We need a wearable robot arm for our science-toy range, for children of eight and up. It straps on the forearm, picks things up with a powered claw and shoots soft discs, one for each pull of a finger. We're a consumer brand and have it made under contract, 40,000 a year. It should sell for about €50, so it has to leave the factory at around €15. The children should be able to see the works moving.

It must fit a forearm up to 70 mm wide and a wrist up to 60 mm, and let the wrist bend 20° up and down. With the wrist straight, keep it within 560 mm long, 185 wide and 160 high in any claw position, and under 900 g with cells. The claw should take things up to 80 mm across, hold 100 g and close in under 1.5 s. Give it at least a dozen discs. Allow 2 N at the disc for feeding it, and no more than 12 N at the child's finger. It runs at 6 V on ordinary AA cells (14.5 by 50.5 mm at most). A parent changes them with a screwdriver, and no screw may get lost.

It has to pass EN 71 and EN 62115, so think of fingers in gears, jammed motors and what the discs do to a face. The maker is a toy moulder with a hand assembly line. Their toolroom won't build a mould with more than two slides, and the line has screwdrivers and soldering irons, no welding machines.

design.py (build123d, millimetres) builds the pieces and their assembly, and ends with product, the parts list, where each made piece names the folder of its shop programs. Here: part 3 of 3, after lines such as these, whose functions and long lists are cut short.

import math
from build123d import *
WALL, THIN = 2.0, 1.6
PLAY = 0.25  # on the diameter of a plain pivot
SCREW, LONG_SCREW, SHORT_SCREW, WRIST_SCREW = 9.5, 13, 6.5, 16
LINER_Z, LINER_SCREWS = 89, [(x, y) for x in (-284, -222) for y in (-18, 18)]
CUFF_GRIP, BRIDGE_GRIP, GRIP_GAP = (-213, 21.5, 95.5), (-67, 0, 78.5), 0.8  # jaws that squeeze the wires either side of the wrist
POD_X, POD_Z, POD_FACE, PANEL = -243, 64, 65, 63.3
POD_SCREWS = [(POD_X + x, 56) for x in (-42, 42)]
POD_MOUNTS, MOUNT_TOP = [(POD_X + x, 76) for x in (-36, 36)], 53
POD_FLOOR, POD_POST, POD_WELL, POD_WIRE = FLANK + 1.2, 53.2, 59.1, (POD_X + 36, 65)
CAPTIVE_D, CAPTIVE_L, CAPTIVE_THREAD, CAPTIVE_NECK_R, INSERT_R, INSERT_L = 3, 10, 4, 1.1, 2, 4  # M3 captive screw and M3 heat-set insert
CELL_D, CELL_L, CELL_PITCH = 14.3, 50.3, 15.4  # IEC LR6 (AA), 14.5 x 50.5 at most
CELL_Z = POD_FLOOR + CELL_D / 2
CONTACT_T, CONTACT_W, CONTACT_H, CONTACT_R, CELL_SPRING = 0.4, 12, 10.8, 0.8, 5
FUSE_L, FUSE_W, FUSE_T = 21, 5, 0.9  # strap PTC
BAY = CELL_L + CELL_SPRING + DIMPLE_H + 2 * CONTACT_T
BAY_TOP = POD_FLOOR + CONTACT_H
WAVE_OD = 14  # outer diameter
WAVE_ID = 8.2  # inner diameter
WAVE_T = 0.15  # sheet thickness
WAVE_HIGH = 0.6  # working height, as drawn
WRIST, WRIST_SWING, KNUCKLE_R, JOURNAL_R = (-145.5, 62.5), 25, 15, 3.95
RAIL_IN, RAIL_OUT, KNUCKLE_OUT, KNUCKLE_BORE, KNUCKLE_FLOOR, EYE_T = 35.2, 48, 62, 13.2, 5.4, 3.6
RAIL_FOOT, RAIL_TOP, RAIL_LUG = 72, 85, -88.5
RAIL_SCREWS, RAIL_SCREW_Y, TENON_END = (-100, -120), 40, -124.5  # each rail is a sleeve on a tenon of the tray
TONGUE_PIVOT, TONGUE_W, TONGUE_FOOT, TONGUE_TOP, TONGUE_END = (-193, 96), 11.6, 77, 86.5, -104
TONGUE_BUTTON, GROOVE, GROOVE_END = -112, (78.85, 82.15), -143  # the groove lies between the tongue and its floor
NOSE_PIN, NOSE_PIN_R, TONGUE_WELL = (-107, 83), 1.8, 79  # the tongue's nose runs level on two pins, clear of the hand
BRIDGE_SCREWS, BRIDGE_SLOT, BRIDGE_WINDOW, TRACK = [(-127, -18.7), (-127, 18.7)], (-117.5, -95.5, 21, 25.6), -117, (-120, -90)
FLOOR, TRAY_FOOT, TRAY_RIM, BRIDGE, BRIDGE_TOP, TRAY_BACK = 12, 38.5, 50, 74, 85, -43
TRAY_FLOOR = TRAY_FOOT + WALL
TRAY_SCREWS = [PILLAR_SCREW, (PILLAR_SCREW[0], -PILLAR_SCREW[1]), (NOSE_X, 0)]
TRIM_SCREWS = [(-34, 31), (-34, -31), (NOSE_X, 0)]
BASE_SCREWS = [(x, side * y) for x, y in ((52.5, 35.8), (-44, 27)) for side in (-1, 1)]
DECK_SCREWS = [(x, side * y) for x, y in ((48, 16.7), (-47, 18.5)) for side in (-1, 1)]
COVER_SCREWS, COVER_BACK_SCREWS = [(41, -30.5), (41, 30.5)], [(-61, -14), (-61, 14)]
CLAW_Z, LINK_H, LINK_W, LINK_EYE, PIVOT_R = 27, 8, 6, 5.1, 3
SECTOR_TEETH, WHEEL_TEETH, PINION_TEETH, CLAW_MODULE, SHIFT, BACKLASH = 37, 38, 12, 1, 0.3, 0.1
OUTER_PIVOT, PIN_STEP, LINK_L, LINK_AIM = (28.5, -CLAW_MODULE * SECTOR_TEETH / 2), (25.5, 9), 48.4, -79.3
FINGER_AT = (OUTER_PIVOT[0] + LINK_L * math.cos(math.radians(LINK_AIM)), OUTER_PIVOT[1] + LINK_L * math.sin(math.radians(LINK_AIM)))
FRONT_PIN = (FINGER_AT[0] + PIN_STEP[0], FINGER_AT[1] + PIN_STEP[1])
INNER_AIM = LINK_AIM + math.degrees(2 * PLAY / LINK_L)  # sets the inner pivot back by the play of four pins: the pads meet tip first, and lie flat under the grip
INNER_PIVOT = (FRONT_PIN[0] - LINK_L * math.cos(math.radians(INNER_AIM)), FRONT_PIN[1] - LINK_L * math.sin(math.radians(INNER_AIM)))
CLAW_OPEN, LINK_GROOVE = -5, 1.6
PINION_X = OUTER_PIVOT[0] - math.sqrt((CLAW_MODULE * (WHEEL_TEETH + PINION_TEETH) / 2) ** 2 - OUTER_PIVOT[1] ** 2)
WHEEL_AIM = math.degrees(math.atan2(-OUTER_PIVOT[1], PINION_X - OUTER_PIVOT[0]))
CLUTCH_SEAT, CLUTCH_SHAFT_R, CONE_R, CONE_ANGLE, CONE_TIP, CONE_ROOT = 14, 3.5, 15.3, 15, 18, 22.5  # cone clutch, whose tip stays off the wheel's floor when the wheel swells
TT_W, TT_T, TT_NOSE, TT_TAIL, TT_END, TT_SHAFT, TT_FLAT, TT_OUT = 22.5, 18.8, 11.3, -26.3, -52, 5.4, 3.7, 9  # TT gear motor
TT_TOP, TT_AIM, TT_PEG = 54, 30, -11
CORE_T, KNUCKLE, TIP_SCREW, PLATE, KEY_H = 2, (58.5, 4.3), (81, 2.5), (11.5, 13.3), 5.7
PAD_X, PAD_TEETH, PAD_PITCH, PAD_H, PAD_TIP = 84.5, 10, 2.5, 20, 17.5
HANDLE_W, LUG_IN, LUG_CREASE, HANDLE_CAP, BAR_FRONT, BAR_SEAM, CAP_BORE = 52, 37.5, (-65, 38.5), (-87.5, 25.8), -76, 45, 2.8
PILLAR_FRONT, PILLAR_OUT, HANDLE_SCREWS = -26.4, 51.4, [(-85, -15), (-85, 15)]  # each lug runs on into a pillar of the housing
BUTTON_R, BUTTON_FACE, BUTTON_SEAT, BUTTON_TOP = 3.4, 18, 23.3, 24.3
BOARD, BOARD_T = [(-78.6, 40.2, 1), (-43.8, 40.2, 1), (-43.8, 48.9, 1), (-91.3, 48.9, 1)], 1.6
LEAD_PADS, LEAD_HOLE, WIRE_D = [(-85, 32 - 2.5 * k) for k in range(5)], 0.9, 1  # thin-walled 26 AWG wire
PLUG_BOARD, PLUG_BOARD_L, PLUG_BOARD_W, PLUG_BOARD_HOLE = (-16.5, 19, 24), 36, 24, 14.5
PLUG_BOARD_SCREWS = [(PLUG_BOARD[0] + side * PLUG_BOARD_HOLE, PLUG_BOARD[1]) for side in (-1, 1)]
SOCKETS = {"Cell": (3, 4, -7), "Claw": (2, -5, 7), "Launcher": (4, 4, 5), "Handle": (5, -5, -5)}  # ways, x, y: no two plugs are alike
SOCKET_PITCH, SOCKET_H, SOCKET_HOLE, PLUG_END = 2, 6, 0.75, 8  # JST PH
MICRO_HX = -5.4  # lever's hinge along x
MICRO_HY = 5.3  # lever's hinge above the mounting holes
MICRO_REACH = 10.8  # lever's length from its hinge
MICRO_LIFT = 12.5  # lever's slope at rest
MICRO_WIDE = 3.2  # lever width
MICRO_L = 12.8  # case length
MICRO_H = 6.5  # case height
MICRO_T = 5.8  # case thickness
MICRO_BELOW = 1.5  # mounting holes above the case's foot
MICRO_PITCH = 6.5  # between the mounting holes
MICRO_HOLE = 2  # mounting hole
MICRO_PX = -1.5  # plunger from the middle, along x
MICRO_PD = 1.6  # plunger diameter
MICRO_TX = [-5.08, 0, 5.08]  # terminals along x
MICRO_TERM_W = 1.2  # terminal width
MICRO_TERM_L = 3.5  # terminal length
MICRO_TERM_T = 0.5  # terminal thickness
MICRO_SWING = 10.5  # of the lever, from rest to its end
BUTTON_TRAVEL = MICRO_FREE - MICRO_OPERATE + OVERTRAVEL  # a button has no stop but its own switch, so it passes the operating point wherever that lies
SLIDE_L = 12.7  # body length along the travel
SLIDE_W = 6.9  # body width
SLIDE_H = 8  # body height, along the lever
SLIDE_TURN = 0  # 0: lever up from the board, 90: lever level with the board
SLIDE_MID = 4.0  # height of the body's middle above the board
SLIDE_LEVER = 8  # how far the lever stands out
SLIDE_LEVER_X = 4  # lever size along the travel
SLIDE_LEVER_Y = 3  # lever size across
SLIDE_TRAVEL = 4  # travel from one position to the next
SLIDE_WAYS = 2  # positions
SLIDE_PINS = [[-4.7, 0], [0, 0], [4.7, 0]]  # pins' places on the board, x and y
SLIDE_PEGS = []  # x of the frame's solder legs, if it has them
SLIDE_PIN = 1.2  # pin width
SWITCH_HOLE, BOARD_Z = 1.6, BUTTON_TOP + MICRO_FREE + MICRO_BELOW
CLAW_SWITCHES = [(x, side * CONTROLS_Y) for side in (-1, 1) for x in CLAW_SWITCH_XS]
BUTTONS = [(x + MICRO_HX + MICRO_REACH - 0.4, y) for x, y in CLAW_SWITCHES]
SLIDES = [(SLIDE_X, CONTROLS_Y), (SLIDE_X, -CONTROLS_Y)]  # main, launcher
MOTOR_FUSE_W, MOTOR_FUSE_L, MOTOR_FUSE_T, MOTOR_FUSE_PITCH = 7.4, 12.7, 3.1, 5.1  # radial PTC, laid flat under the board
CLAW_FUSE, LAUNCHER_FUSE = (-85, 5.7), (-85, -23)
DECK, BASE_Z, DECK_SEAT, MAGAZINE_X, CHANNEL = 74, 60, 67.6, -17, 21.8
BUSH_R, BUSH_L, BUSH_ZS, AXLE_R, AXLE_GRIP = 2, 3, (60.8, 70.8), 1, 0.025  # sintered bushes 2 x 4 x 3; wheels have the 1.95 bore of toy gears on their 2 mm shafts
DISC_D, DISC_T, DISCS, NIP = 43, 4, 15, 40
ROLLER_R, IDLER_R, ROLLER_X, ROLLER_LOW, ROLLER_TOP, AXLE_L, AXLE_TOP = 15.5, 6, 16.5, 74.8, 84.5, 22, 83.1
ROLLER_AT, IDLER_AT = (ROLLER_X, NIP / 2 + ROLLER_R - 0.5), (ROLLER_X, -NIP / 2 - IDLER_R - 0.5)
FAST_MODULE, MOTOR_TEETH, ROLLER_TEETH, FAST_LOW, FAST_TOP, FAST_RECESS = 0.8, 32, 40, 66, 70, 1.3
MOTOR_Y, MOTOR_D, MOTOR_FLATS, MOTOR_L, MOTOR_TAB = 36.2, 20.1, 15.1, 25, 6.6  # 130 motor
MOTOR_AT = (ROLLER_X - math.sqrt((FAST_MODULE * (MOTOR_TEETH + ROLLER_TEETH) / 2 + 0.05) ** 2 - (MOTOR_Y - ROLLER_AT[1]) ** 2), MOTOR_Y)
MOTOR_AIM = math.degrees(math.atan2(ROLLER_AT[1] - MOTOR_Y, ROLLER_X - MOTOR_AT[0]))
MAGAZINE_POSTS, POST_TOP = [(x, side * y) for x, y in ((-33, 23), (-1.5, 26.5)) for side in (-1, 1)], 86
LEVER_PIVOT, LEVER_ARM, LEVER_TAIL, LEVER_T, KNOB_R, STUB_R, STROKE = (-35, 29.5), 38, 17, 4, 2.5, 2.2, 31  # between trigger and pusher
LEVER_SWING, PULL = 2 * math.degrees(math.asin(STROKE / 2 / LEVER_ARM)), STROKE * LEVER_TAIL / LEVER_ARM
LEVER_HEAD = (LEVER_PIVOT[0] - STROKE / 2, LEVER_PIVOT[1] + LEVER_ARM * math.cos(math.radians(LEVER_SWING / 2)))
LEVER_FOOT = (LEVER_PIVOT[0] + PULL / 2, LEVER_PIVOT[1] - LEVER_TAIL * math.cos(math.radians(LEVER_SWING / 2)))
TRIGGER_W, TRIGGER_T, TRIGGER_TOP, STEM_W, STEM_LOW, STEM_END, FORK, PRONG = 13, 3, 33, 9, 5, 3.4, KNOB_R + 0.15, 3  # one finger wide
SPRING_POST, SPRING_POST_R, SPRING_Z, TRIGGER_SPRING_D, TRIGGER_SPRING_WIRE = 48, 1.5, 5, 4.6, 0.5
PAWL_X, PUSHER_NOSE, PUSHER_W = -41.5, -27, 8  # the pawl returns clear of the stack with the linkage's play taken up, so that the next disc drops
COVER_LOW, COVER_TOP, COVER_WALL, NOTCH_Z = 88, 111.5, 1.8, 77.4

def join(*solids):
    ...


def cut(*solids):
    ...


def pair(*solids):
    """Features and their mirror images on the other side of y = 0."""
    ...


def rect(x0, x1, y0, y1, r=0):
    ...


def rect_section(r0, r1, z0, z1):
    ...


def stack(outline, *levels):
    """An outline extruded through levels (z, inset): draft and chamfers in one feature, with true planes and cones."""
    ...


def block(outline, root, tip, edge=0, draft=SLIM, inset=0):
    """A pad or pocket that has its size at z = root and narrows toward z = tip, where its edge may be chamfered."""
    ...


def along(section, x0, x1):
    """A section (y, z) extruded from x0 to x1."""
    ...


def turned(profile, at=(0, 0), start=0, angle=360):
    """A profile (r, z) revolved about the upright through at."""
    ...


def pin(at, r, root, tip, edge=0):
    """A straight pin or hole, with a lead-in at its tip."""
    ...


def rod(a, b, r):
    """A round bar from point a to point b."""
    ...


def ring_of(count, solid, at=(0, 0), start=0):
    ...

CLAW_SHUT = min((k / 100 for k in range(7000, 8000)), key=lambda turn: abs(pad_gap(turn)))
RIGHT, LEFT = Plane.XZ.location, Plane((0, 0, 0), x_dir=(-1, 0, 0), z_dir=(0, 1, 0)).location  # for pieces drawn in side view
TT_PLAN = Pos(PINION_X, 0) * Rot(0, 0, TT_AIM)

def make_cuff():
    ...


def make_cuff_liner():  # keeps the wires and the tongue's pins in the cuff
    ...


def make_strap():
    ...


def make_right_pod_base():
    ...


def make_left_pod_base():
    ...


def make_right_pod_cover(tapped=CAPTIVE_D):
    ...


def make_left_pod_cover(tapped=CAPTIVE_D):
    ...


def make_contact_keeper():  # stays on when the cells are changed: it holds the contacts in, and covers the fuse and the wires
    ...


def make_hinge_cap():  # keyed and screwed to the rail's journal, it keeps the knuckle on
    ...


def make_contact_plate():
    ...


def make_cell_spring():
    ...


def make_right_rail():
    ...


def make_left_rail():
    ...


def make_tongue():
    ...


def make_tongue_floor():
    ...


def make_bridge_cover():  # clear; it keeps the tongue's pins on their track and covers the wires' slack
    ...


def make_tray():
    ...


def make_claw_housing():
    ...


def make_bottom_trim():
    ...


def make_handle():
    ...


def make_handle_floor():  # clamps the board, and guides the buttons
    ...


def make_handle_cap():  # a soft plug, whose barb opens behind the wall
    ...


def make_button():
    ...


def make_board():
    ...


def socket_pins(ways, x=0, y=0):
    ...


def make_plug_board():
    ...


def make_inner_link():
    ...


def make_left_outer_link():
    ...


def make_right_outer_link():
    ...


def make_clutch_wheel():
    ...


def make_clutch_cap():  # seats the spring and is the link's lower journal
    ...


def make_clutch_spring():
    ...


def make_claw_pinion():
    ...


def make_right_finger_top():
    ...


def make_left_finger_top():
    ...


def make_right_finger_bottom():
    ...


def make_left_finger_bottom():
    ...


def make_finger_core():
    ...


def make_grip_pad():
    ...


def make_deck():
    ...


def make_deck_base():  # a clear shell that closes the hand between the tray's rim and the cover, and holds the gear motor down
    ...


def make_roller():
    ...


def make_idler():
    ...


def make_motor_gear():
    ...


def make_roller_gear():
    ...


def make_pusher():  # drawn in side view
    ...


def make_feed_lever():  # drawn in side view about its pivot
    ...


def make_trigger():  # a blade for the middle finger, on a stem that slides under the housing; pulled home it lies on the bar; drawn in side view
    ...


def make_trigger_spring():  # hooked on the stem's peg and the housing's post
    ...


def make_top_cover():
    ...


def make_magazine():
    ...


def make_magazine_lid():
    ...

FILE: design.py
def make_disc():
    with BuildPart() as disc:
        with BuildSketch():
            Circle(DISC_D / 2)
        extrude(amount=DISC_T)
    return disc.part


# ---- Bought parts
def make_screw(d, length):
    """Thread-forming pan head with a cross recess."""
    r, head = d / 2, d * 0.95
    with BuildPart() as screw:
        join(turned([(0, -length), (0.2 * r, -length), (r, 0.8 * d - length), (r, 0), (head, 0), (head, 0.48 * d), (0.66 * head, 0.83 * d), (0, 0.83 * d)]))
        slot = stack(rect(-0.5 * d, 0.5 * d, -0.12 * d, 0.12 * d), (0.84 * d, 0), (0.45 * d, 0.05 * d))
        cut(slot, slot.rotate(Axis.Z, 90))
    return screw.part


def make_fuse():
    with BuildPart() as fuse:
        join(block(rect(-FUSE_W / 2, FUSE_W / 2, -4, 4), 0, FUSE_T, draft=0), block(rect(-2, 2, -FUSE_L / 2, FUSE_L / 2), 0, 0.13, draft=0))
    return fuse.part


def make_motor_fuse():  # its leads are bent down through the board
    mid, foot, half = MOTOR_FUSE_T / 2, -BOARD_T - 1.2, MOTOR_FUSE_PITCH / 2
    lead = [(0.5, mid - 0.25), (-0.75, mid - 0.25), (-0.75, foot), (-1.25, foot), (-1.25, mid + 0.25), (0.5, mid + 0.25)]
    with BuildPart() as fuse:
        join(block(rect(-MOTOR_FUSE_W / 2, MOTOR_FUSE_W / 2, 0, MOTOR_FUSE_L, 3), 0, MOTOR_FUSE_T, draft=0), *(along(lead, x - 0.25, x + 0.25) for x in (-half, half)))
    return fuse.part


def wave_helper(radius):
    turns = [math.radians(10 * i) for i in range(36)]
    wave = (WAVE_HIGH - WAVE_T) / 2
    return Edge.make_spline([(radius * math.cos(a), radius * math.sin(a), wave + wave * math.cos(3 * a)) for a in turns], periodic=True)


def make_wave_washer():
    with BuildPart() as washer:
        sheet = Face.make_surface_from_curves(wave_helper(WAVE_ID / 2), wave_helper(WAVE_OD / 2))  # the waved underside
        extrude(sheet, amount=WAVE_T, dir=(0, 0, 1))
    return washer.part


def make_captive_screw():  # M3 pan head, its shank turned down behind the thread
    neck, tip = CAPTIVE_THREAD - CAPTIVE_L, -CAPTIVE_L
    with BuildPart() as screw:
        join(turned([(0, tip), (1.15, tip), (CAPTIVE_D / 2, tip + 0.35), (CAPTIVE_D / 2, neck), (CAPTIVE_NECK_R, neck + 0.2), (CAPTIVE_NECK_R, 0), (2.8, 0), (2.8, 1.1), (1.7, 2.4), (0, 2.4)]))
        slot = stack(rect(-1.5, 1.5, -0.36, 0.36), (2.45, 0), (1.1, 0.15))
        cut(slot, slot.rotate(Axis.Z, 90))
    return screw.part


def make_insert():
    with BuildPart() as insert:
        join(turned(rect_section(CAPTIVE_D / 2, INSERT_R, -INSERT_L, 0)))
    return insert.part


def make_bush():
    with BuildPart() as bush:
        join(turned([(AXLE_R + 0.02, 0), (BUSH_R - 0.2, 0), (BUSH_R, 0.2), (BUSH_R, BUSH_L - 0.2), (BUSH_R - 0.2, BUSH_L), (AXLE_R + 0.02, BUSH_L)]))
    return bush.part


def make_axle():
    with BuildPart() as axle:
        Cylinder(AXLE_R, AXLE_L, align=(Align.CENTER, Align.CENTER, Align.MIN))
        chamfer(axle.edges().filter_by(GeomType.CIRCLE), 0.2)
    return axle.part


def make_cell():
    r = CELL_D / 2
    with BuildPart() as cell:
        join(turned([(0, 0), (r - 0.4, 0), (r, 0.5), (r, CELL_L - 1.7), (r - 0.4, CELL_L - 1.2), (2.55, CELL_L - 1.2), (2.55, CELL_L), (0, CELL_L)]))
    return cell.part


def motor_can(x0, x1, grow):
    flats = MOTOR_FLATS / 2 + grow
    return rod((x0, 0, TT_T / 2), (x1, 0, TT_T / 2), MOTOR_D / 2 + grow) & block(rect(x0, x1, -15, 15), TT_T / 2 - flats, TT_T / 2 + flats, draft=0)


def make_gearbox():
    with BuildPart() as box:
        join(stack([(TT_TAIL, -TT_W / 2, 1.5), (TT_NOSE, -TT_W / 2, 5), (TT_NOSE, TT_W / 2, 5), (TT_TAIL, TT_W / 2, 1.5)], (0, 0.5), (0.5, 0), (TT_T - 0.5, 0), (TT_T, 0.5)),
             motor_can(-41, TT_TAIL + 0.5, 1.1), motor_can(-45.5, -42, 1.1), block(rect(-51, -40, -6, 6), 0.75, TT_T - 0.75, draft=0), block(rect(-42, -30, -6.5, 6.5, 0.5), 1.5, -1, draft=0),
             block(rect(TT_NOSE - 1, TT_NOSE + 3, -2.7, 2.7), TT_T / 2 - 1.5, TT_T / 2 + 1.5, draft=0), pin((TT_PEG, 0), 2, 1, -2, 0.3), pin((0, 0), 4.5, TT_T - 1, TT_T + 0.8), pin((0, 0), 4, 1, -0.6))
        cut(motor_can(-55, TT_TAIL, 0), pin((0, 0), TT_SHAFT / 2 + 0.1, -2, 25), block(rect(-40, -32, -4.6, 4.6), -2, 0.4, draft=0),
            *pair(pin((-20.5, 8.75), 1.5, -1, 20), pin((-23.5, 6.5), 1, -1, 3), pin((-17.3, 7.5), 1.1, -1, 3), pin((7, 7.5), 0.9, -1, 3), pin((-6, 9.3), 0.8, -1, 3)))
    return box.part


def make_gearbox_motor():
    with BuildPart() as motor:
        join(motor_can(TT_END + 2, TT_TAIL, 0), rod((TT_END + 0.5, 0, TT_T / 2), (TT_END + 3, 0, TT_T / 2), 4.5),
             *pair(block(rect(TT_END + 0.2, TT_END + 2.5, MOTOR_TAB - 0.2, MOTOR_TAB + 0.2), TT_T / 2 - 1.1, TT_T / 2 + 1.1, draft=0)))
    return motor.part


def make_gearbox_shaft():
    with BuildPart() as shaft:
        join(pin((0, 0), TT_SHAFT / 2, 0.5, TT_T + TT_OUT, 0.3))
        cut(*ring_of(2, block(rect(TT_FLAT / 2, 4, -4, 4), TT_T + 0.8, 30, draft=0)), pin((0, 0), 0.9, 30, TT_T + 2))
    return shaft.part


def make_motor():
    with BuildPart() as motor:
        for grow, top, length in ((0, 0, MOTOR_L - 5), (-0.5, 5 - MOTOR_L, 5)):  # can and end cap
            with BuildSketch(Plane.XY.offset(top)):
                Circle(MOTOR_D / 2 + grow)
                Rectangle(MOTOR_D + 1, MOTOR_FLATS + 2 * grow, mode=Mode.INTERSECT)
            extrude(amount=-length)
        join(pin((0, 0), 3.05, -1, 1.6), pin((0, 0), 3.05, 1 - MOTOR_L, -MOTOR_L - 1.5), *ring_of(2, block(rect(MOTOR_TAB - 0.2, MOTOR_TAB + 0.2, -1, 1), 1 - MOTOR_L, -MOTOR_L - 3, draft=0)))
        cut(pin((0, 0), 1.02, -2.6, 2))
    return motor.part


def make_motor_shaft():
    with BuildPart() as shaft:
        join(pin((0, 0), AXLE_R, -2.5, 9, 0.2))
    return shaft.part


def make_micro_case():
    top = MICRO_H - MICRO_BELOW
    with BuildPart() as case:
        with Locations((0, top - MICRO_H / 2, MICRO_T / 2)):
            Box(MICRO_L, MICRO_H, MICRO_T)
        chamfer(case.edges().filter_by(Axis.Z), 0.4)
        with Locations((-MICRO_PITCH / 2, 0, MICRO_T / 2), (MICRO_PITCH / 2, 0, MICRO_T / 2)):
            Cylinder(MICRO_HOLE / 2, MICRO_T, mode=Mode.SUBTRACT)
        with Locations((MICRO_PX, top - 1.4, MICRO_T / 2)):
            Box(MICRO_PD + 0.9, 2.8, MICRO_PD + 0.1, mode=Mode.SUBTRACT)  # the plunger's guide
        with Locations((MICRO_HX, MICRO_HY, MICRO_T / 2)):
            Cylinder(0.65, MICRO_WIDE + 0.2, mode=Mode.SUBTRACT)  # groove for the lever's hinge
        with BuildSketch(Plane.XY.offset(MICRO_T - 1.2)):
            with Locations((0, top - MICRO_H / 2)):
                Rectangle(MICRO_L, MICRO_H)
                Rectangle(MICRO_L - 0.4, MICRO_H - 0.4, mode=Mode.SUBTRACT)
        extrude(amount=0.15, mode=Mode.SUBTRACT)  # joint of case and cover
    return case.part


def make_micro_lever():
    under = (MICRO_PX - MICRO_HX) * math.tan(math.radians(MICRO_LIFT)) + MICRO_HY  # the lever's height over the plunger
    foot = MICRO_H - MICRO_BELOW - 1
    with BuildPart() as lever:
        with Locations(Location((MICRO_HX, MICRO_HY, MICRO_T / 2), (0, 0, MICRO_LIFT))):
            Cylinder(0.6, MICRO_WIDE)  # rolled end, the hinge
            with Locations((MICRO_REACH / 2, 0, 0)):
                Box(MICRO_REACH, 0.3, MICRO_WIDE)
        with Locations(Location((MICRO_PX, (under - 0.1 + foot) / 2, MICRO_T / 2), (90, 0, 0))):
            Cylinder(MICRO_PD / 2, under - 0.1 - foot)  # the plunger, which follows the lever
    return lever.part


def make_micro_terminals():
    with BuildPart() as tabs:
        with Locations(*[(x, -MICRO_BELOW - MICRO_TERM_L / 2, MICRO_T / 2) for x in MICRO_TX]):
            Box(MICRO_TERM_T, MICRO_TERM_L, MICRO_TERM_W)
    return tabs.part


def make_slide_body():
    run = SLIDE_TRAVEL * (SLIDE_WAYS - 1)
    with BuildPart() as body:
        with Locations(Location((0, 0, SLIDE_MID), (SLIDE_TURN, 0, 0))):
            Box(SLIDE_L - 0.4, SLIDE_W - 0.4, SLIDE_H)  # base
            with Locations((0, 0, 0.4)):
                Box(SLIDE_L, SLIDE_W, SLIDE_H - 0.8)  # steel frame folded round it
            with Locations((0, 0, SLIDE_H / 2)):
                Box(SLIDE_LEVER_X + run + 0.2, SLIDE_LEVER_Y + 0.2, 2, mode=Mode.SUBTRACT)
        with Locations(*[(x, y, -1.2) for x, y in SLIDE_PINS]):
            Box(SLIDE_PIN, 0.4, 4)
        for x in SLIDE_PEGS:
            with Locations((x, 0, -1)):
                Box(0.3, 1.1, 4)
    return body.part


def make_slide_lever():
    with BuildPart() as lever:  # drawn at the -x end of its travel
        with Locations(Location((-SLIDE_TRAVEL * (SLIDE_WAYS - 1) / 2, 0, SLIDE_MID), (SLIDE_TURN, 0, 0))):
            with Locations((0, 0, SLIDE_H / 2 - 0.95)):
                Box(SLIDE_LEVER_X, SLIDE_LEVER_Y, SLIDE_LEVER + 0.95, align=(Align.CENTER, Align.CENTER, Align.MIN))
    return lever.part


def make_socket(ways):  # JST PH, top entry; its pins lie along y, about the origin
    half = (ways - 1) * SOCKET_PITCH / 2
    with BuildPart() as socket:
        join(block(rect(-1.7, 2.8, -half - 1.95, half + 1.95), 0, SOCKET_H, draft=0), *(pin(at, 0.3, 1, -3.4, 0.1) for at in socket_pins(ways)))
        cut(block(rect(-1.2, 2.3, -half - 1.4, half + 1.4), 1.2, 7, draft=0), block(rect(-2, -1, -half + 0.4, half - 0.4), 2.5, 7, draft=0))
    return socket.part


def make_plug(ways):
    half = (ways - 1) * SOCKET_PITCH / 2
    with BuildPart() as plug:
        join(block(rect(-1.21, 2.31, -half - 1.41, half + 1.41), 1.2, PLUG_END, draft=0), block(rect(-1.7, 2.8, -half - 1.9, half + 1.9), PLUG_END - 1.2, PLUG_END, draft=0),
             block(rect(-1.7, -1, -half + 0.5, half - 0.5), 2.8, PLUG_END, draft=0))  # the rib is its key
        cut(*(pin(at, 0.7, PLUG_END + 1, PLUG_END - 4) for at in socket_pins(ways)))
    return plug.part


def numbered(name, first, last):
    return [f"{name}-{k}" for k in range(first, last + 1)]


def put(copies, way=(0, 0, 1), travel=30):
    return {"put": [copies] if isinstance(copies, str) else copies, "from": list(way), "travel": travel}


def wire(colour, *runs):
    """A wire through runs of (body, point), heading from each point's neighbour to the other."""
    path = [(body, Vector(point)) for run in runs for body, point in run]
    legs = [(b - a).normalized() for (_, a), (_, b) in zip(path, path[1:])]
    ways = [(a + b).normalized() for a, b in zip(legs[:1] + legs, legs + legs[-1:])]
    return {"d": WIRE_D, "finish": f"{colour} rubber", "through": [[body, [round(v, 2) for v in point], [round(v, 2) for v in way]] for (body, point), way in zip(path, ways)]}


if __name__ == "__main__":
    UP, DOWN, TO_RIGHT, TO_LEFT, FLIP = (0, 0, 1), (0, 0, -1), (0, -1, 0), (0, 1, 0), Rot(180, 0, 0)

    outward = lambda x, z, y: [RIGHT * Pos(x, z, y), LEFT * Pos(-x, z, y)]  # on each side, pointing outward
    flip_y = lambda at: (at[0], -at[1])
    screw, long_screw, wrist_screw = (make_screw(2.9, length) for length in (SCREW, LONG_SCREW, WRIST_SCREW))
    small_screw, captive_screw, insert = make_screw(2.2, SHORT_SCREW), make_captive_screw(), make_insert()
    cell, cell_spring, plate, keeper, fuse, disc = make_cell(), make_cell_spring(), make_contact_plate(), make_contact_keeper(), make_fuse(), make_disc()
    hinge_cap, handle_cap, button, inner_link, core, pad = make_hinge_cap(), make_handle_cap(), make_button(), make_inner_link(), make_finger_core(), make_grip_pad()
    wave_washer, bush, slide_body, slide_lever = make_wave_washer(), make_bush(), make_slide_body(), make_slide_lever()
    case, lever, terminals = make_micro_case(), make_micro_lever(), make_micro_terminals()

    # in each pod the upper cell has its plus in front and the lower one behind; the fuse links the two rear contacts
    rear, front, upper, lower = POD_X - BAY / 2 + CONTACT_T, POD_X + BAY / 2 - CONTACT_T, POD_Z + CELL_PITCH / 2, POD_Z - CELL_PITCH / 2
    cell_ys, facing = (-CELL_Z, CELL_Z), lambda x, side, y, z, way: Plane((x, side * y, z), x_dir=(0, side, 0), z_dir=(way, 0, 0)).location
    contacts = [facing(POD_X - way * BAY / 2, side, POD_FLOOR + CONTACT_H / 2, z, way) for side in (-1, 1) for way in (1, -1) for z in (upper, lower)]
    lanes = lambda gap: [place for y in cell_ys for place in (Pos(rear + gap, y, upper) * Rot(0, 90, 0), Pos(front - gap, y, lower) * Rot(0, -90, 0))]
    right_finger, left_finger = Pos(*FINGER_AT, CLAW_Z), Pos(*flip_y(FINGER_AT), CLAW_Z)
    finger_screws = [place * Pos(x, side * y, -z) * FLIP for place, side in ((right_finger, 1), (left_finger, -1))
                     for x, y, z in ((0, 0, LINK_H / 2 + PLAY + WALL), (*PIN_STEP, LINK_H / 2 + PLAY + WALL), (*TIP_SCREW, 4))]
    gear_motor, motor = TT_PLAN * Pos(0, 0, TT_TOP) * FLIP, Pos(*MOTOR_AT, DECK) * Rot(0, 0, 90) * FLIP
    pinion_aim = WHEEL_AIM + 180 + 180 / PINION_TEETH
    switches = [Pos(x, y - MICRO_T / 2, BOARD_Z - MICRO_BELOW) * Rot(-90, 0, 0) for x, y in CLAW_SWITCHES]
    plug_board = Pos(*PLUG_BOARD) * Pos(0, 0, BOARD_T) * FLIP
    sockets, pins = {name: plug_board * Pos(x, y, BOARD_T) for name, (_, x, y) in SOCKETS.items()}, {name: socket[0] for name, socket in SOCKETS.items()}

    assembly = Compound(children=[
        Location() * make_cuff(),  # Cuff-1
        Location() * make_cuff_liner(),  # Cuff liner-1
        *[Pos(*at, LINER_Z) * FLIP * screw for at in LINER_SCREWS],  # Liner screw
        Location() * make_strap(),  # Strap-1
        RIGHT * make_right_pod_base(),  # Right pod base-1
        LEFT * make_left_pod_base(),  # Left pod base-1
        RIGHT * make_right_pod_cover(),  # Right pod cover-1
        LEFT * make_left_pod_cover(),  # Left pod cover-1
        *[place * keeper for place in outward(POD_X, 0, 0)],  # Contact keeper
        *[outward(*at, BAY_TOP + THIN)[k] * long_screw for k in (0, 1) for at in POD_MOUNTS],  # Pod screw
        *[outward(*at, POD_POST)[k] * insert for k in (0, 1) for at in POD_SCREWS],  # Insert
        *[outward(*at, POD_WELL)[k] * captive_screw for k in (0, 1) for at in POD_SCREWS],  # Pod cover screw
        *[place * plate for place in contacts],  # Contact plate
        *[facing(POD_X - BAY / 2, side, POD_FLOOR + CONTACT_H - FUSE_W / 2, POD_Z, -1) * fuse for side in (-1, 1)],  # Fuse
        *[place * cell_spring for place in lanes(0)],  # Cell spring
        *[place * cell for place in lanes(CELL_SPRING)],  # AA cell
        *[place * wave_washer for place in outward(*WRIST, RAIL_OUT)],  # Wave washer
        *[place * FLIP * wrist_screw for place in outward(*WRIST, RAIL_OUT - EYE_T)],  # Wrist screw
        *[place * hinge_cap for place in outward(*WRIST, KNUCKLE_OUT)],  # Hinge cap
        Location() * make_tongue(),  # Tongue-1
        Location() * make_tongue_floor(),  # Tongue floor-1
        Pos(TONGUE_BUTTON, 0, TONGUE_WELL) * FLIP * small_screw,  # Tongue screw-1
        Location() * make_bridge_cover(),  # Bridge cover-1
        *[Pos(*at, BRIDGE_TOP + WALL) * screw for at in BRIDGE_SCREWS],  # Bridge screw
        RIGHT * make_right_rail(),  # Right rail-1
        LEFT * make_left_rail(),  # Left rail-1
        *[Pos(x, side * RAIL_SCREW_Y, RAIL_FOOT + 0.05) * FLIP * screw for side in (-1, 1) for x in RAIL_SCREWS],  # Rail screw
        Location() * make_tray(),  # Tray-1
        Location() * make_claw_housing(),  # Claw housing-1
        *[Pos(*at, TRAY_FLOOR) * long_screw for at in TRAY_SCREWS],  # Tray screw
        Location() * make_bottom_trim(),  # Bottom trim-1
        *[Pos(*at, FLOOR - 2 * WALL) * FLIP * screw for at in TRIM_SCREWS],  # Trim screw
        Location() * make_handle(),  # Handle-1
        Location() * make_handle_floor(),  # Handle floor-1
        *[Pos(*at, BOARD_Z - 1.8) * FLIP * screw for at in HANDLE_SCREWS],  # Handle screw
        *[place * handle_cap for place in outward(*HANDLE_CAP, HANDLE_W)],  # Handle cap
        *[Pos(*at) * button for at in BUTTONS],  # Button
        Pos(0, 0, BOARD_Z) * make_board(),  # Board-1
        *[place * case for place in switches],  # Microswitch
        *[place * lever for place in switches],  # Microswitch lever
        *[place * terminals for place in switches],  # Microswitch terminals
        *[Pos(*at, BOARD_Z) * FLIP * slide_body for at in SLIDES],  # Slide switch
        *[Pos(*at, BOARD_Z) * FLIP * slide_lever for at in SLIDES],  # Slide switch lever
        Pos(*CLAW_FUSE, BOARD_Z) * FLIP * make_motor_fuse(),  # Claw fuse-1
        Pos(*LAUNCHER_FUSE, BOARD_Z) * FLIP * make_motor_fuse(),  # Launcher fuse-1
        plug_board * make_plug_board(),  # Plug board-1
        *[Pos(*at, PLUG_BOARD[2] + BOARD_T) * screw for at in PLUG_BOARD_SCREWS],  # Board screw
        sockets["Cell"] * make_socket(pins["Cell"]),  # Cell socket-1
        sockets["Claw"] * make_socket(pins["Claw"]),  # Claw socket-1
        sockets["Launcher"] * make_socket(pins["Launcher"]),  # Launcher socket-1
        sockets["Handle"] * make_socket(pins["Handle"]),  # Handle socket-1
        sockets["Cell"] * make_plug(pins["Cell"]),  # Cell plug-1
        sockets["Claw"] * make_plug(pins["Claw"]),  # Claw plug-1
        sockets["Launcher"] * make_plug(pins["Launcher"]),  # Launcher plug-1
        sockets["Handle"] * make_plug(pins["Handle"]),  # Handle plug-1
        gear_motor * make_gearbox(),  # Claw gearbox-1
        gear_motor * make_gearbox_motor(),  # Claw motor-1
        Pos(PINION_X, 0, TT_TOP) * Rot(0, 0, pinion_aim) * FLIP * make_gearbox_shaft(),  # Gearbox shaft-1
        Pos(PINION_X, 0) * Rot(0, 0, pinion_aim) * make_claw_pinion(),  # Claw pinion-1
        Pos(*OUTER_PIVOT) * Rot(0, 0, WHEEL_AIM) * make_clutch_wheel(),  # Clutch wheel-1
        Pos(*OUTER_PIVOT, CLUTCH_SEAT) * make_clutch_spring(),  # Clutch spring-1
        Pos(*OUTER_PIVOT) * make_clutch_cap(),  # Clutch cap-1
        Pos(*OUTER_PIVOT, FLOOR) * FLIP * screw,  # Clutch screw-1
        Pos(*OUTER_PIVOT) * Rot(0, 0, LINK_AIM) * make_right_outer_link(),  # Right outer link-1
        Pos(*flip_y(OUTER_PIVOT)) * Rot(0, 0, -LINK_AIM) * make_left_outer_link(),  # Left outer link-1
        Pos(*INNER_PIVOT) * Rot(0, 0, INNER_AIM) * inner_link,  # Inner link-1
        Pos(*flip_y(INNER_PIVOT)) * Rot(0, 0, -INNER_AIM) * inner_link,  # Inner link-2
        right_finger * make_right_finger_top(),  # Right finger top-1
        right_finger * FLIP * make_right_finger_bottom(),  # Right finger bottom-1
        left_finger * make_left_finger_top(),  # Left finger top-1
        left_finger * FLIP * make_left_finger_bottom(),  # Left finger bottom-1
        *[place * core for place in (right_finger, left_finger * FLIP)],  # Finger core
        *[place * pad for place in (right_finger, left_finger * FLIP)],  # Grip pad
        *[place * screw for place in finger_screws],  # Finger screw
        RIGHT * make_trigger(),  # Trigger-1
        Pos(STEM_END, 0, SPRING_Z) * Rot(0, 90, 0) * make_trigger_spring(),  # Trigger spring-1
        Pos(LEVER_PIVOT[0], 0, LEVER_PIVOT[1]) * RIGHT * make_feed_lever(),  # Feed lever-1
        RIGHT * make_pusher(),  # Pusher-1
        Location() * make_deck_base(),  # Deck base-1
        *[Pos(*at, BASE_Z + WALL) * screw for at in BASE_SCREWS],  # Base screw
        Location() * make_deck(),  # Deck-1
        *[Pos(*at, DECK_SEAT + WALL) * screw for at in DECK_SCREWS],  # Deck screw
        *[Pos(*ROLLER_AT, z) * bush for z in BUSH_ZS],  # Roller bush
        motor * make_motor(),  # Launcher motor-1
        motor * make_motor_shaft(),  # Launcher motor shaft-1
        Pos(*MOTOR_AT) * Rot(0, 0, MOTOR_AIM) * make_motor_gear(),  # Motor gear-1
        Pos(*ROLLER_AT) * Rot(0, 0, MOTOR_AIM + 180 + 180 / ROLLER_TEETH) * make_roller_gear(),  # Roller gear-1
        Pos(*ROLLER_AT, AXLE_TOP - AXLE_L) * make_axle(),  # Roller axle-1
        Pos(*ROLLER_AT) * make_roller(),  # Roller-1
        Pos(*IDLER_AT) * make_idler(),  # Idler-1
        Pos(MAGAZINE_X, 0) * make_magazine(),  # Magazine-1
        *[Pos(*at, POST_TOP + WALL) * screw for at in MAGAZINE_POSTS],  # Magazine screw
        Pos(MAGAZINE_X, 0) * make_magazine_lid(),  # Magazine lid-1
        *[Pos(MAGAZINE_X, 0, DECK + k * DISC_T) * disc for k in range(DISCS)],  # Disc
        Location() * make_top_cover(),  # Top cover-1
        *[Pos(*at, z) * screw for spots, z in ((COVER_SCREWS, NOTCH_Z), (COVER_BACK_SCREWS, COVER_LOW)) for at in spots],  # Cover screw
    ])

    RED, GREY, SLATE, DARK, ORANGE = "#d0281e plastic", "#7c7a82 plastic", "#6c7582 plastic", "#333d4a plastic", "#f07c1e plastic"
    ACETAL = "acetal (POM)"
    made = {
        ("ABS", RED): ["Cuff", "Tongue", "Tongue floor", "Tray", "Claw housing", "Handle", "Handle floor", "Top cover",
                       "Right finger top", "Right finger bottom", "Left finger top", "Left finger bottom"],
        ("ABS", GREY): ["Right pod base", "Left pod base", "Right pod cover", "Left pod cover", "Contact keeper", "Hinge cap", "Right rail", "Left rail", "Bottom trim", "Finger core"],
        ("ABS", SLATE): ["Deck"], ("ABS", "clear"): ["Deck base", "Bridge cover"], ("ABS", DARK): ["Cuff liner", "Button", "Feed lever"], ("TPE", "#333d4a rubber"): ["Handle cap"],
        (ACETAL, DARK): ["Right outer link", "Inner link", "Trigger", "Pusher", "Clutch cap"], ("PA6", DARK): ["Left outer link"],
        (ACETAL, ORANGE): ["Roller", "Idler", "Claw pinion", "Roller gear"], ("PA6", ORANGE): ["Clutch wheel", "Motor gear"],
        ("TPE", "#75737b rubber"): ["Grip pad"], ("PC", "clear"): ["Magazine", "Magazine lid"], ("foam", "#a6d84e plastic"): ["Disc"],
        ("brass C260", "nickel"): ["Contact plate"], ("spring steel", "nickel"): ["Cell spring"], ("spring steel", "steel"): ["Clutch spring", "Trigger spring"], ("FR4", "green"): ["Board", "Plug board"],
    }
    pieces = {name: {"folder": name.lower().replace(" ", "_"), "material": material, "finish": finish} for (material, finish), names in made.items() for name in names}
    for length, names in ((SCREW, ("Liner", "Bridge", "Rail", "Trim", "Handle", "Board", "Clutch", "Finger", "Base", "Deck", "Magazine", "Cover")), (LONG_SCREW, ("Pod", "Tray")), (WRIST_SCREW, ("Wrist",))):
        pieces |= {f"{name} screw": {"bought": f"TAPPING 2.9x{length}"} for name in names}
    for name, ways in pins.items():
        pieces[f"{name} socket"] = {"bought": f"JST B{ways}B-PH-K socket, {ways} ways, 2 A", "material": "nylon", "finish": "white plastic", "grams": round(0.05 + 0.04 * ways, 2)}
        pieces[f"{name} plug"] = {"bought": f"JST PHR-{ways} plug with crimp contacts, 2 A", "material": "nylon", "finish": "white plastic", "grams": round(0.04 + 0.04 * ways, 2)}
    TT, MOTOR = "TT gear motor 1:220, 3-6 V, 45 rpm, shaft on one side, with motor sleeve", "small brushed DC motor 130, 6 V, 12500 rpm"
    MICRO, SLIDE = "subminiature microswitch with lever, 13 x 6, 3 A, PCB", f"slide switch SPDT, 12.7 x 6.9, 4 mm travel, lever {SLIDE_LEVER}, 2 A"
    pieces |= {
        "Tongue screw": {"bought": f"TAPPING 2.2x{SHORT_SCREW}"}, "Insert": {"bought": f"INSERT M3x{INSERT_L}"}, "AA cell": {"bought": "CELL AA"},
        "Pod cover screw": {"bought": f"captive pan head screw M3 x {CAPTIVE_L}, thread {CAPTIVE_THREAD} long, cross recess", "material": "steel", "finish": "zinc steel", "grams": 0.75,
                            "threads": [{"male": True, "d": CAPTIVE_D, "pitch": 0.5, "from": [0, 0, CAPTIVE_THREAD - CAPTIVE_L], "to": [0, 0, -CAPTIVE_L]}]},
        "Wave washer": {"bought": "wave spring washer 8 x 14 x 0.15, for 8 mm shaft, 25 N", "material": "spring steel", "finish": "bright steel", "grams": 0.119, "flexible": True},
        "Roller axle": {"bought": f"hardened and ground steel shaft 2 x {AXLE_L}", "material": "hardened shaft steel", "finish": "steel", "grams": 0.54},
        "Roller bush": {"bought": f"oil-filled sintered bronze bush 2 x 4 x {BUSH_L}", "material": "sintered bronze", "finish": "bronze", "grams": 0.19},
        "Fuse": {"bought": "strap PTC resettable fuse SRP120, 1.2 A hold, 15 V", "material": "nickel", "finish": "nickel", "grams": 0.2},
        "Claw fuse": {"bought": "radial PTC resettable fuse, 0.2 A hold, 0.4 A trip, 60 V", "material": "nickel", "finish": "#e0b030 plastic", "grams": 0.4},
        "Launcher fuse": {"bought": "radial PTC resettable fuse, 0.25 A hold, 0.5 A trip, 60 V", "material": "nickel", "finish": "#e0b030 plastic", "grams": 0.4},
        "Strap": {"bought": "hook-and-loop strap 25 x 200", "material": "fabric", "finish": "black fabric", "grams": 3},
        "Claw gearbox": {"bought": TT, "material": "abs", "finish": "#c8c6ba plastic", "grams": 11.5},
        "Claw motor": {"bought": TT, "material": "zinc steel", "finish": "zinc steel", "grams": 17},
        "Gearbox shaft": {"bought": TT, "material": "nylon", "finish": "white plastic", "grams": 0.8},
        "Launcher motor": {"bought": MOTOR, "material": "steel", "finish": "zinc steel", "grams": 16.6},
        "Launcher motor shaft": {"bought": MOTOR, "material": "steel", "finish": "steel", "grams": 0.27},
        "Microswitch": {"bought": MICRO, "material": "pbt", "finish": "black plastic", "grams": 0.45},
        "Microswitch lever": {"bought": MICRO, "material": "stainless steel 301", "finish": "stainless steel", "grams": 0.1},
        "Microswitch terminals": {"bought": MICRO, "material": "brass", "finish": "silver-plated", "grams": 0.066},
        "Slide switch": {"bought": SLIDE, "material": "zinc steel", "finish": "zinc steel", "grams": 1.54},
        "Slide switch lever": {"bought": SLIDE, "material": "pom", "finish": "black plastic", "grams": 0.3},
    }

    CONTROLS, RUN_SWITCHES = [f"{side} {way}" for side in ("right", "left") for way in ("open", "close")], ("main", "launcher")
    bodies = {
        "cuff": ["Cuff-1"],
        "hand": ["Tray-1", "Claw housing-1", "Bottom trim-1", "Right rail-1", "Left rail-1", "Bridge cover-1", "Handle-1", "Handle floor-1", "Board-1", "Claw fuse-1", "Launcher fuse-1", "Plug board-1",
                 "Claw gearbox-1", "Claw motor-1", "Deck base-1", "Deck-1", "Launcher motor-1", "Magazine-1", "Magazine lid-1", "Top cover-1", "Trigger spring-1",
                 *numbered("Disc", 2, DISCS),  # the stack lies loose, and drops by one disc after each shot
                 *(f"{name} {half}-1" for name in SOCKETS for half in ("socket", "plug")),
                 *(copy for name, count in (("Hinge cap", 2), ("Wrist screw", 2), ("Bridge screw", 2), ("Rail screw", 4), ("Tray screw", 3), ("Trim screw", 3), ("Handle cap", 2), ("Handle screw", 2),
                                            ("Board screw", 2), ("Microswitch", 4), ("Microswitch terminals", 4), ("Slide switch", 2), ("Roller bush", 2), ("Base screw", 4), ("Deck screw", 4),
                                            ("Magazine screw", 4), ("Cover screw", 4)) for copy in numbered(name, 1, count))],
        "tongue": ["Tongue-1", "Tongue floor-1", "Tongue screw-1"],
        "right outer link": ["Right outer link-1", "Clutch wheel-1", "Clutch spring-1", "Clutch cap-1", "Clutch screw-1"],  # the wheel slips on the link's cone above 0.28 N m
        "left outer link": ["Left outer link-1"], "right inner link": ["Inner link-1"], "left inner link": ["Inner link-2"],
        "right finger": ["Right finger top-1", "Right finger bottom-1", "Finger core-1", "Grip pad-1", *numbered("Finger screw", 1, 3)],
        "left finger": ["Left finger top-1", "Left finger bottom-1", "Finger core-2", "Grip pad-2", *numbered("Finger screw", 4, 6)],
        "pinion": ["Claw pinion-1", "Gearbox shaft-1"], "motor shaft": ["Launcher motor shaft-1", "Motor gear-1"],
        "roller": ["Roller-1", "Roller axle-1", "Roller gear-1"], "idler": ["Idler-1"], "trigger": ["Trigger-1"], "feed lever": ["Feed lever-1"], "pusher": ["Pusher-1"], "disc": ["Disc-1"],
        **{f"{name} {part}": [f"{piece}-{k}"] for k, name in enumerate(CONTROLS, 1) for part, piece in (("button", "Button"), ("lever", "Microswitch lever"))},
        **{f"{name} lever": [f"Slide switch lever-{k}"] for k, name in enumerate(RUN_SWITCHES, 1)},
    }
    X, Y, Z, BACK, pull = [1, 0, 0], [0, 1, 0], [0, 0, 1], [-1, 0, 0], round(PULL, 2)
    joint = lambda name, kind, on, moves, at, axis, **more: {"name": name, "type": kind, "on": on, "moves": moves, "at": list(at), "axis": list(axis), **more}
    joints = [
        # the wearer's hand carries the wrist by the handle; let go, it sinks to its stops, and the wave washers only take up its side play and damp it
        joint("wrist", "hinge", "cuff", "hand", (WRIST[0], 0, WRIST[1]), Y, range=[-WRIST_SWING, WRIST_SWING], holds_by="posed"),
        joint("tongue", "hinge", "cuff", "tongue", (TONGUE_PIVOT[0], 0, TONGUE_PIVOT[1]), Y),
        joint("claw", "hinge", "hand", "right outer link", (*OUTER_PIVOT, CLAW_Z), Z, range=[CLAW_OPEN, CLAW_SHUT]),
        joint("left outer link", "hinge", "hand", "left outer link", (*flip_y(OUTER_PIVOT), CLAW_Z), Z),
        joint("right inner link", "hinge", "hand", "right inner link", (*INNER_PIVOT, CLAW_Z), Z),
        joint("left inner link", "hinge", "hand", "left inner link", (*flip_y(INNER_PIVOT), CLAW_Z), Z),
        joint("right finger", "hinge", "right outer link", "right finger", (*FINGER_AT, CLAW_Z), Z),
        joint("left finger", "hinge", "left outer link", "left finger", (*flip_y(FINGER_AT), CLAW_Z), Z),
        joint("pinion", "hinge", "hand", "pinion", (PINION_X, 0, CLAW_Z), Z),
        joint("roller", "hinge", "hand", "roller", (*ROLLER_AT, DECK), Z),
        joint("motor shaft", "hinge", "hand", "motor shaft", (*MOTOR_AT, DECK), Z),
        joint("idler", "hinge", "hand", "idler", (*IDLER_AT, ROLLER_LOW + 5), Z),
        joint("trigger", "slide", "hand", "trigger", (LEVER_FOOT[0], 0, STEM_LOW + 2), BACK, range=[0, pull], after={"shot": 110}),  # the pusher drives the lowest disc ahead of it
        joint("feed lever", "hinge", "hand", "feed lever", (LEVER_PIVOT[0], 0, LEVER_PIVOT[1]), Y),
        joint("pusher", "slide", "hand", "pusher", (PAWL_X, 0, DECK - 7), X),
        joint("shot", "slide", "hand", "disc", (MAGAZINE_X, 0, DECK + DISC_T / 2), X, range=[0, 110], comes_out=True),
        *(joint(f"{name} button", "slide", "hand", f"{name} button", (*at, BUTTON_SEAT), Z, range=[0, round(BUTTON_TRAVEL, 2)]) for name, at in zip(CONTROLS, BUTTONS)),
        *(joint(f"{name} lever", "hinge", "hand", f"{name} lever", (place * Pos(MICRO_HX, MICRO_HY, MICRO_T / 2)).position, TO_RIGHT, range=[0, MICRO_SWING]) for name, place in zip(CONTROLS, switches)),
        *(joint(f"{name} switch", "slide", "hand", f"{name} lever", (*at, BOARD_Z - SLIDE_H), X, range=[0, SLIDE_TRAVEL]) for name, at in zip(RUN_SWITCHES, SLIDES)),
    ]
    claw_ratio, roller_ratio = WHEEL_TEETH / PINION_TEETH, ROLLER_TEETH / MOTOR_TEETH

    # Each motor, the handle and the cuff are built with their lead and its plug. The plugs drop through the tray's port, and go in from below before the trim
    switch, two = lambda k: [f"Microswitch{part}-{k}" for part in ("", " lever", " terminals")], lambda name, k: numbered(name, 2 * k + 1, 2 * k + 2)
    sides = list(enumerate((("Right", TO_RIGHT, TO_LEFT), ("Left", TO_LEFT, TO_RIGHT))))
    order = [
        put("Claw housing-1"), put("Claw pinion-1"),
        {"group": "clutch", "steps": [put("Right outer link-1"), put("Clutch wheel-1", DOWN), put("Clutch spring-1", DOWN), put("Clutch cap-1", DOWN), put("Clutch screw-1", DOWN)]},
        put("@clutch", UP, 40), put("Left outer link-1"), put(numbered("Inner link", 1, 2)),
        *(step for k, side in enumerate(("Right", "Left")) for step in (
            {"group": f"{side} finger", "steps": [put(f"{side} finger top-1"), put(f"Finger core-{k + 1}", DOWN), put(f"Grip pad-{k + 1}", DOWN)]},
            put(f"@{side} finger"), put(f"{side} finger bottom-1", DOWN), put(numbered("Finger screw", 3 * k + 1, 3 * k + 3), DOWN))),
        {"group": "plug board", "steps": [put("Plug board-1"), put([f"{name} socket-1" for name in SOCKETS], DOWN)]}, put("@plug board"), put(numbered("Board screw", 1, 2)), put("Feed lever-1"),
        {"group": "board", "steps": [put("Board-1"), *(put(switch(k), DOWN) for k in range(1, 5)), *(put([f"Slide switch-{k}", f"Slide switch lever-{k}"], DOWN) for k in (1, 2)),
                                     put(["Claw fuse-1", "Launcher fuse-1"], DOWN)]},
        {"group": "handle", "steps": [put("Handle floor-1"), put(numbered("Button", 1, 4)), put("@board"), put("Handle-1"), put(numbered("Handle screw", 1, 2), DOWN),
                                      put("Handle cap-1", TO_RIGHT), put("Handle cap-2", TO_LEFT)]},
        put("@handle"), put("Tray-1", UP, 50), put(numbered("Tray screw", 1, 3)), put(["Claw gearbox-1", "Claw motor-1", "Gearbox shaft-1"], UP, 50),
        *(step for k, (side, way, inward) in sides for step in (
            {"group": f"{side} wrist", "steps": [put(f"{side} pod base-1"), put(two("Insert", k), way), put(f"Hinge cap-{k + 1}", way), put(f"Wave washer-{k + 1}", inward), put(f"{side} rail-1", inward), put(f"Wrist screw-{k + 1}", inward)]},
            {"group": f"{side} link", "steps": [put(f"Fuse-{k + 1}"), put(numbered("Contact plate", 4 * k + 1, 4 * k + 2), X), put(f"Cell spring-{2 * k + 1}", X)]},
            {"group": f"{side} minus", "steps": [put(f"Contact plate-{4 * k + 4}"), put(f"Cell spring-{2 * k + 2}", BACK)]})),
        {"group": "cuff", "steps": [
            put("Cuff-1"),
            *(step for k, (side, way, _) in sides for step in (
                put(f"@{side} wrist", way), put(f"@{side} link", way), put(f"@{side} minus", way), put(f"Contact plate-{4 * k + 3}", way), put(f"Contact keeper-{k + 1}", way), put(two("Pod screw", k), way))),
            put("Tongue-1", DOWN, 75), put("Tongue floor-1", DOWN, 40), put("Tongue screw-1", DOWN), put("Cuff liner-1", DOWN, 65), put(numbered("Liner screw", 1, 4), DOWN), {"put": ["Strap-1"], "in_place": "threaded"}]},
        put("@cuff", BACK, 80), put(numbered("Rail screw", 1, 4), DOWN), put("Bridge cover-1"), put(numbered("Bridge screw", 1, 2)),
        {"group": "base", "steps": [put("Deck base-1"), put("Roller bush-1")]}, put("@base", UP, 45), put(numbered("Base screw", 1, 4)), put("Pusher-1"),
        {"group": "roller", "steps": [put("Roller-1"), put("Roller axle-1", DOWN)]},
        {"group": "deck", "steps": [put("Deck-1"), put("Roller bush-2", DOWN), put(["Launcher motor-1", "Launcher motor shaft-1"]), put("Motor gear-1", DOWN), put("@roller"), put("Roller gear-1", DOWN), put("Idler-1")]},
        put("@deck"), put(numbered("Deck screw", 1, 4)), *(put(copy) for copy in numbered("Disc", 1, DISCS)),
        {"group": "magazine", "steps": [put("Magazine-1"), put("Magazine lid-1")]}, put("@magazine", UP, 70), put(numbered("Magazine screw", 1, 4)), put("Top cover-1", UP, 75), put(numbered("Cover screw", 1, 4)),
        put([f"{name} plug-1" for name in SOCKETS], DOWN), put("Trigger-1", DOWN, 35), put("Trigger spring-1", DOWN), put("Bottom trim-1", DOWN), put(numbered("Trim screw", 1, 3), DOWN),
        *(step for k, (side, way, _) in sides for step in (put(two("AA cell", k), way), put(f"{side} pod cover-1", way), put(two("Pod cover screw", k), way))),
    ]

    # Supply: one rail of 6 V, 0.7 A at work and 1.9 A at most, from four AA cells in series with a resettable fuse in each pod. The brown wire links the pods; red and black end in the 3-way plug.
    # Handle: five wires in the 5-way plug. Its main switch, on the left, cuts both drives.
    # Claw motor (0.2 A, 0.5 A while the clutch slips, 1.1 A at the start): yellow and green wires in the 2-way plug. The buttons' microswitches reverse it, and brake it when they are let go.
    # Their supply runs through a resettable fuse that trips at 0.4 A
    # Launcher motor (0.2 A, 0.8 A at the start or jammed): white and blue wires in the 4-way plug, behind a resettable fuse of its own that trips at 0.5 A.
    # The slide switch on the right keeps it running
    def from_pod(side, z, lane):
        x, hole = POD_WIRE[0], POD_WIRE[1] + (0.9 if z > POD_Z else -0.9)
        points = [(front + CONTACT_T, 56.6, z), (-212.2, 56.6, z), (-208.3, 54.5, (z + 2 * hole) / 3), (x, 49, hole), (x, 44.2, hole), (x + lane, 41.3, hole + 4), (x + lane, 41, 84), (x + lane, 37, 93)]
        return [("cuff", (px, side * py, pz)) for px, py, pz in points]

    def over_wrist(side):
        (gx, gy, gz), (bx, _, bz), y, lane = CUFF_GRIP, BRIDGE_GRIP, 5.5 * side, 0.7 * side
        in_cuff = [*((gx, side * (gy + w), gz) for w in (6, 1.5, -1.5, -5)), (-207, 1.8 * y, gz), (-199, 1.1 * y, gz)]
        in_tongue = [(-192, y, 95.5), (-172, y, 95.5), (-160, y, 89.5), (-146, y, 82), (-130, y, 81.3), (-106, y, 81.3)]
        slack = [(x, side * w, bz) for x, w in ((-92, 7), (-88, 14), (-87.5, 23), (-83.7, 26.8), (-80, 23), (-80.5, 7), (-76, 1.2), (bx - 4, 0.6), (bx - 1.5, 0.6), (bx + 1.5, 0.6))]
        ramp = [(-62.5 - lane, 2 + lane, 78.3), (-57.5 - lane, 7 + lane, 75.5), (-54.3, 10 + lane, 69.5), (-48.8, 10.5 + lane, 60.5), (-41, 13 + lane, 52), (-27, 26 + lane, 48.5)]
        return [*(("cuff", p) for p in in_cuff), *(("tongue", p) for p in in_tongue), *(("hand", p) for p in slack + ramp)]

    on_hand = lambda *points: [("hand", tuple(p)) for p in points]
    in_plug = lambda name, way: tuple((sockets[name] * Pos(*socket_pins(pins[name])[way], PLUG_END - 3)).position)

    def through_port(name, way, x, y):
        """Down through the tray's port at (x, y), under the board and up into a plug."""
        px, py, pz = in_plug(name, way)
        return on_hand((x, y - 1.5, 44), (x, y, 37), (x, y, 14.5), (x, y - 4, 9.5), *([(x, py + 6, 9.5)] if y - py > 14 else []), ((x + px) / 2, py + 1.2, 11), (px, py, 15), (px, py, pz))

    def from_handle(k):
        (x, y), (px, py, pz), z = LEAD_PADS[k], in_plug("Handle", 4 - k), BOARD_Z - 1.6 - 1.15 * k
        return on_hand((x, y, BOARD_Z), (x + 0.6, y + 1.5, z - 0.4), (-82, 37.8, z), (-77.5, 40.7, z), (-72, 40.7, z), (-60, 40.5, z), (-45, 40.5, z), (-37.5 - 0.3 * k, 40.6, 27 - k), (-31.5, 37, 22.5 - 1.3 * k),
                       (-29.3, 30.5, 19 - 1.2 * k), (-26.5, py + 1.5, 13.6), (px - 2, py, 12.6), (px, py, 15.5), (px, py, pz))

    claw_tabs = [[(gear_motor * Pos(TT_END + dx, y, TT_T / 2 - lift)).position for dx, lift in ((0.2, 0), (-2.6, 3), (-2, 9), (6, 12))] for y in (-MOTOR_TAB, MOTOR_TAB)]
    motor_lead = lambda y, lane: on_hand((MOTOR_AT[0] - 1, y, DECK + MOTOR_L + 2), (-25, y, 100.5), (-31.5, (y + lane) / 2, 90), (-33, lane, 66), (-32, lane, 58), (-25, lane - 1.5, 51))
    cables = [
        wire("brown", from_pod(-1, upper, -0.8), [("cuff", (-207, 0, 101))], from_pod(1, lower, -0.8)[::-1]),
        wire("black", from_pod(-1, lower, 0.8), over_wrist(-1), through_port("Cell", 0, -14.5, 35.8)),
        wire("red", from_pod(1, upper, 0.8), over_wrist(1), through_port("Cell", 2, -15.8, 35.8)),
        wire("yellow", on_hand(*claw_tabs[0], (-14, -6, 56.6), (-13.5, 8, 55), (-19, 26, 46.5)), through_port("Claw", 0, -19, 33)),
        wire("green", on_hand(*claw_tabs[1], (-12.5, -8, 56.6), (-12, 8, 55), (-17.5, 26, 46.5)), through_port("Claw", 1, -17.5, 33)),
        wire("white", motor_lead(MOTOR_Y - MOTOR_TAB, 34.5), through_port("Launcher", 0, -12.5, 33.5)),
        wire("blue", motor_lead(MOTOR_Y + MOTOR_TAB, 36), through_port("Launcher", 3, -11.2, 35)),
        *(wire(colour, from_handle(k)) for k, colour in enumerate(("yellow", "green", "red", "black", "white"))),
    ]

    product = {
        "name": "Wearable robotic arm kit with claw and disc launcher",
        "yearly": 40000,
        "pieces": pieces, "bodies": bodies, "joints": joints, "order": order,

        "joins": [
            ["Motor gear-1", "Launcher motor shaft-1", "press"], ["Roller gear-1", "Roller axle-1", "press"], ["Roller-1", "Roller axle-1", "press"],
            ["Roller bush-1", "Deck base-1", "press"], ["Roller bush-2", "Deck-1", "press"],
            *([copy, "Board-1", "solder"] for copy in (*numbered("Slide switch", 1, 2), *numbered("Microswitch terminals", 1, 4), "Claw fuse-1", "Launcher fuse-1")), *([f"{name} socket-1", "Plug board-1", "solder"] for name in SOCKETS),
            *([f"{name} plug-1", f"{name} socket-1", "press"] for name in SOCKETS),  # plugged in, and held by the socket's friction lock
            ["Strap-1", "Cuff-1", "sew"],  # one end is sewn round its bar, the other closes by hook and loop
            ["Magazine lid-1", "Magazine-1", "glue"],  # solvent-bonded
            *([f"Disc-{k + 1}", f"Disc-{k}", "rests"] for k in range(2, DISCS)),
            *(entry for k, side in enumerate(("Right", "Left")) for entry in (
                [f"Handle cap-{k + 1}", "Handle-1", "snap"], *([copy, f"{side} pod base-1", "press"] for copy in two("Insert", k)),
                *([f"Fuse-{k + 1}", copy, "solder"] for copy in numbered("Contact plate", 4 * k + 1, 4 * k + 2)),
                [f"Cell spring-{2 * k + 1}", f"Contact plate-{4 * k + 1}", "solder"], [f"Cell spring-{2 * k + 2}", f"Contact plate-{4 * k + 4}", "solder"])),
        ],
        "stops": [
            *({"joint": "wrist", "at": at, "between": [f"{side} rail-1", f"{side} pod base-1"]} for at in (-WRIST_SWING, WRIST_SWING) for side in ("Right", "Left")),
            {"joint": "claw", "at": CLAW_SHUT, "between": ["Grip pad-1", "Grip pad-2"]}, {"joint": "claw", "at": CLAW_OPEN, "between": ["Right outer link-1", "Claw housing-1"]},
            {"joint": "trigger", "at": 0, "between": ["Trigger-1", "Claw housing-1"]}, {"joint": "trigger", "at": pull, "between": ["Trigger-1", "Handle-1"]},
            *({"joint": f"{name} button", "at": 0, "between": [f"Button-{k}", "Handle floor-1"]} for k, name in enumerate(CONTROLS, 1)),
        ],
        "loops": [
            {"between": ["right finger", "right inner link"], "at": [*FRONT_PIN, CLAW_Z], "axis": Z},
            {"between": ["left finger", "left inner link"], "at": [*flip_y(FRONT_PIN), CLAW_Z], "axis": Z},
            {"between": ["hand", "tongue"], "type": "slot", "at": [NOSE_PIN[0], 0, NOSE_PIN[1]], "axis": Y, "along": X},
            *({"between": [body, "feed lever"], "type": "slot", "at": [x, 0, z], "axis": Y, "along": Z} for body, (x, z) in (("trigger", LEVER_FOOT), ("pusher", LEVER_HEAD))),
        ],
        "couples": [
            {"follows": "left outer link", "drive": "claw", "ratio": -1, "between": ["Left outer link-1", "Right outer link-1"]},
            {"follows": "pinion", "drive": "claw", "ratio": -claw_ratio, "between": ["Claw pinion-1", "Clutch wheel-1"]},
            {"follows": "motor shaft", "drive": "roller", "ratio": -roller_ratio, "between": ["Motor gear-1", "Roller gear-1"]},
        ],
        "followers": [{"joint": f"{name} lever", "between": [f"Microswitch lever-{k}", f"Button-{k}"], "toward": -1} for k, name in enumerate(CONTROLS, 1)],
        "springs": [{"copy": "Trigger spring-1", "from": ["trigger", [STEM_END, 0, SPRING_Z]], "to": ["hand", [SPRING_POST - SPRING_POST_R, 0, SPRING_Z]]}],
        # The gear motor gives 0.25 N m at stall and a quarter of that for long; the clutch slips at about 0.28 N m at the link.
        "drives": [
            {"joint": "claw", "by": ["Claw gearbox-1", "Gearbox shaft-1"], "rated": 0.18, "peak": 0.28, "speed": 85},
            {"joint": "roller", "by": ["Launcher motor-1", "Launcher motor shaft-1"], "rated": 0.0008, "peak": 0.004, "speed": 60000},
        ],
        "tools": [{"on": "Grip pad-1", "at": [FINGER_AT[0] + PAD_X, FINGER_AT[1] + PAD_TIP, CLAW_Z], "payload_kg": 0.1}],
        "cables": cables,
        "show": [
            {"move": {"main switch": SLIDE_TRAVEL, "wrist": 18}, "seconds": 0.8},
            {"move": {"right close button": round(BUTTON_TRAVEL, 2), "claw": CLAW_SHUT}, "seconds": 1.1},
            {"move": {"right close button": 0, "wrist": -18}, "seconds": 1},
            {"move": {"right open button": round(BUTTON_TRAVEL, 2), "claw": 0}, "seconds": 1.1},
            {"move": {"right open button": 0, "launcher switch": SLIDE_TRAVEL}, "seconds": 0.3},
            {"move": {"wrist": 0, "roller": 1080}, "seconds": 1, "steady": True},
            {"move": {"trigger": pull, "shot": PAWL_X + STROKE + DISC_D / 2 - MAGAZINE_X, "roller": 1620}, "seconds": 0.4, "steady": True},
            {"move": {"shot": 110, "roller": 1980, "idler": -360}, "seconds": 0.3, "steady": True},  # the roller throws the disc, and the disc turns the idler
            {"move": {"trigger": 0, "roller": 2520}, "seconds": 0.4, "steady": True},
        ],
        "stands": False, "mounted": ["Cuff-1"],  # it is strapped to the forearm, not bolted down
        "spec": {"grams": 720, "volts": 6,
                 "work": [{"drive": "trigger", "by": "finger", "out": "pusher", "travel": STROKE, "newtons": 2}]},
    }
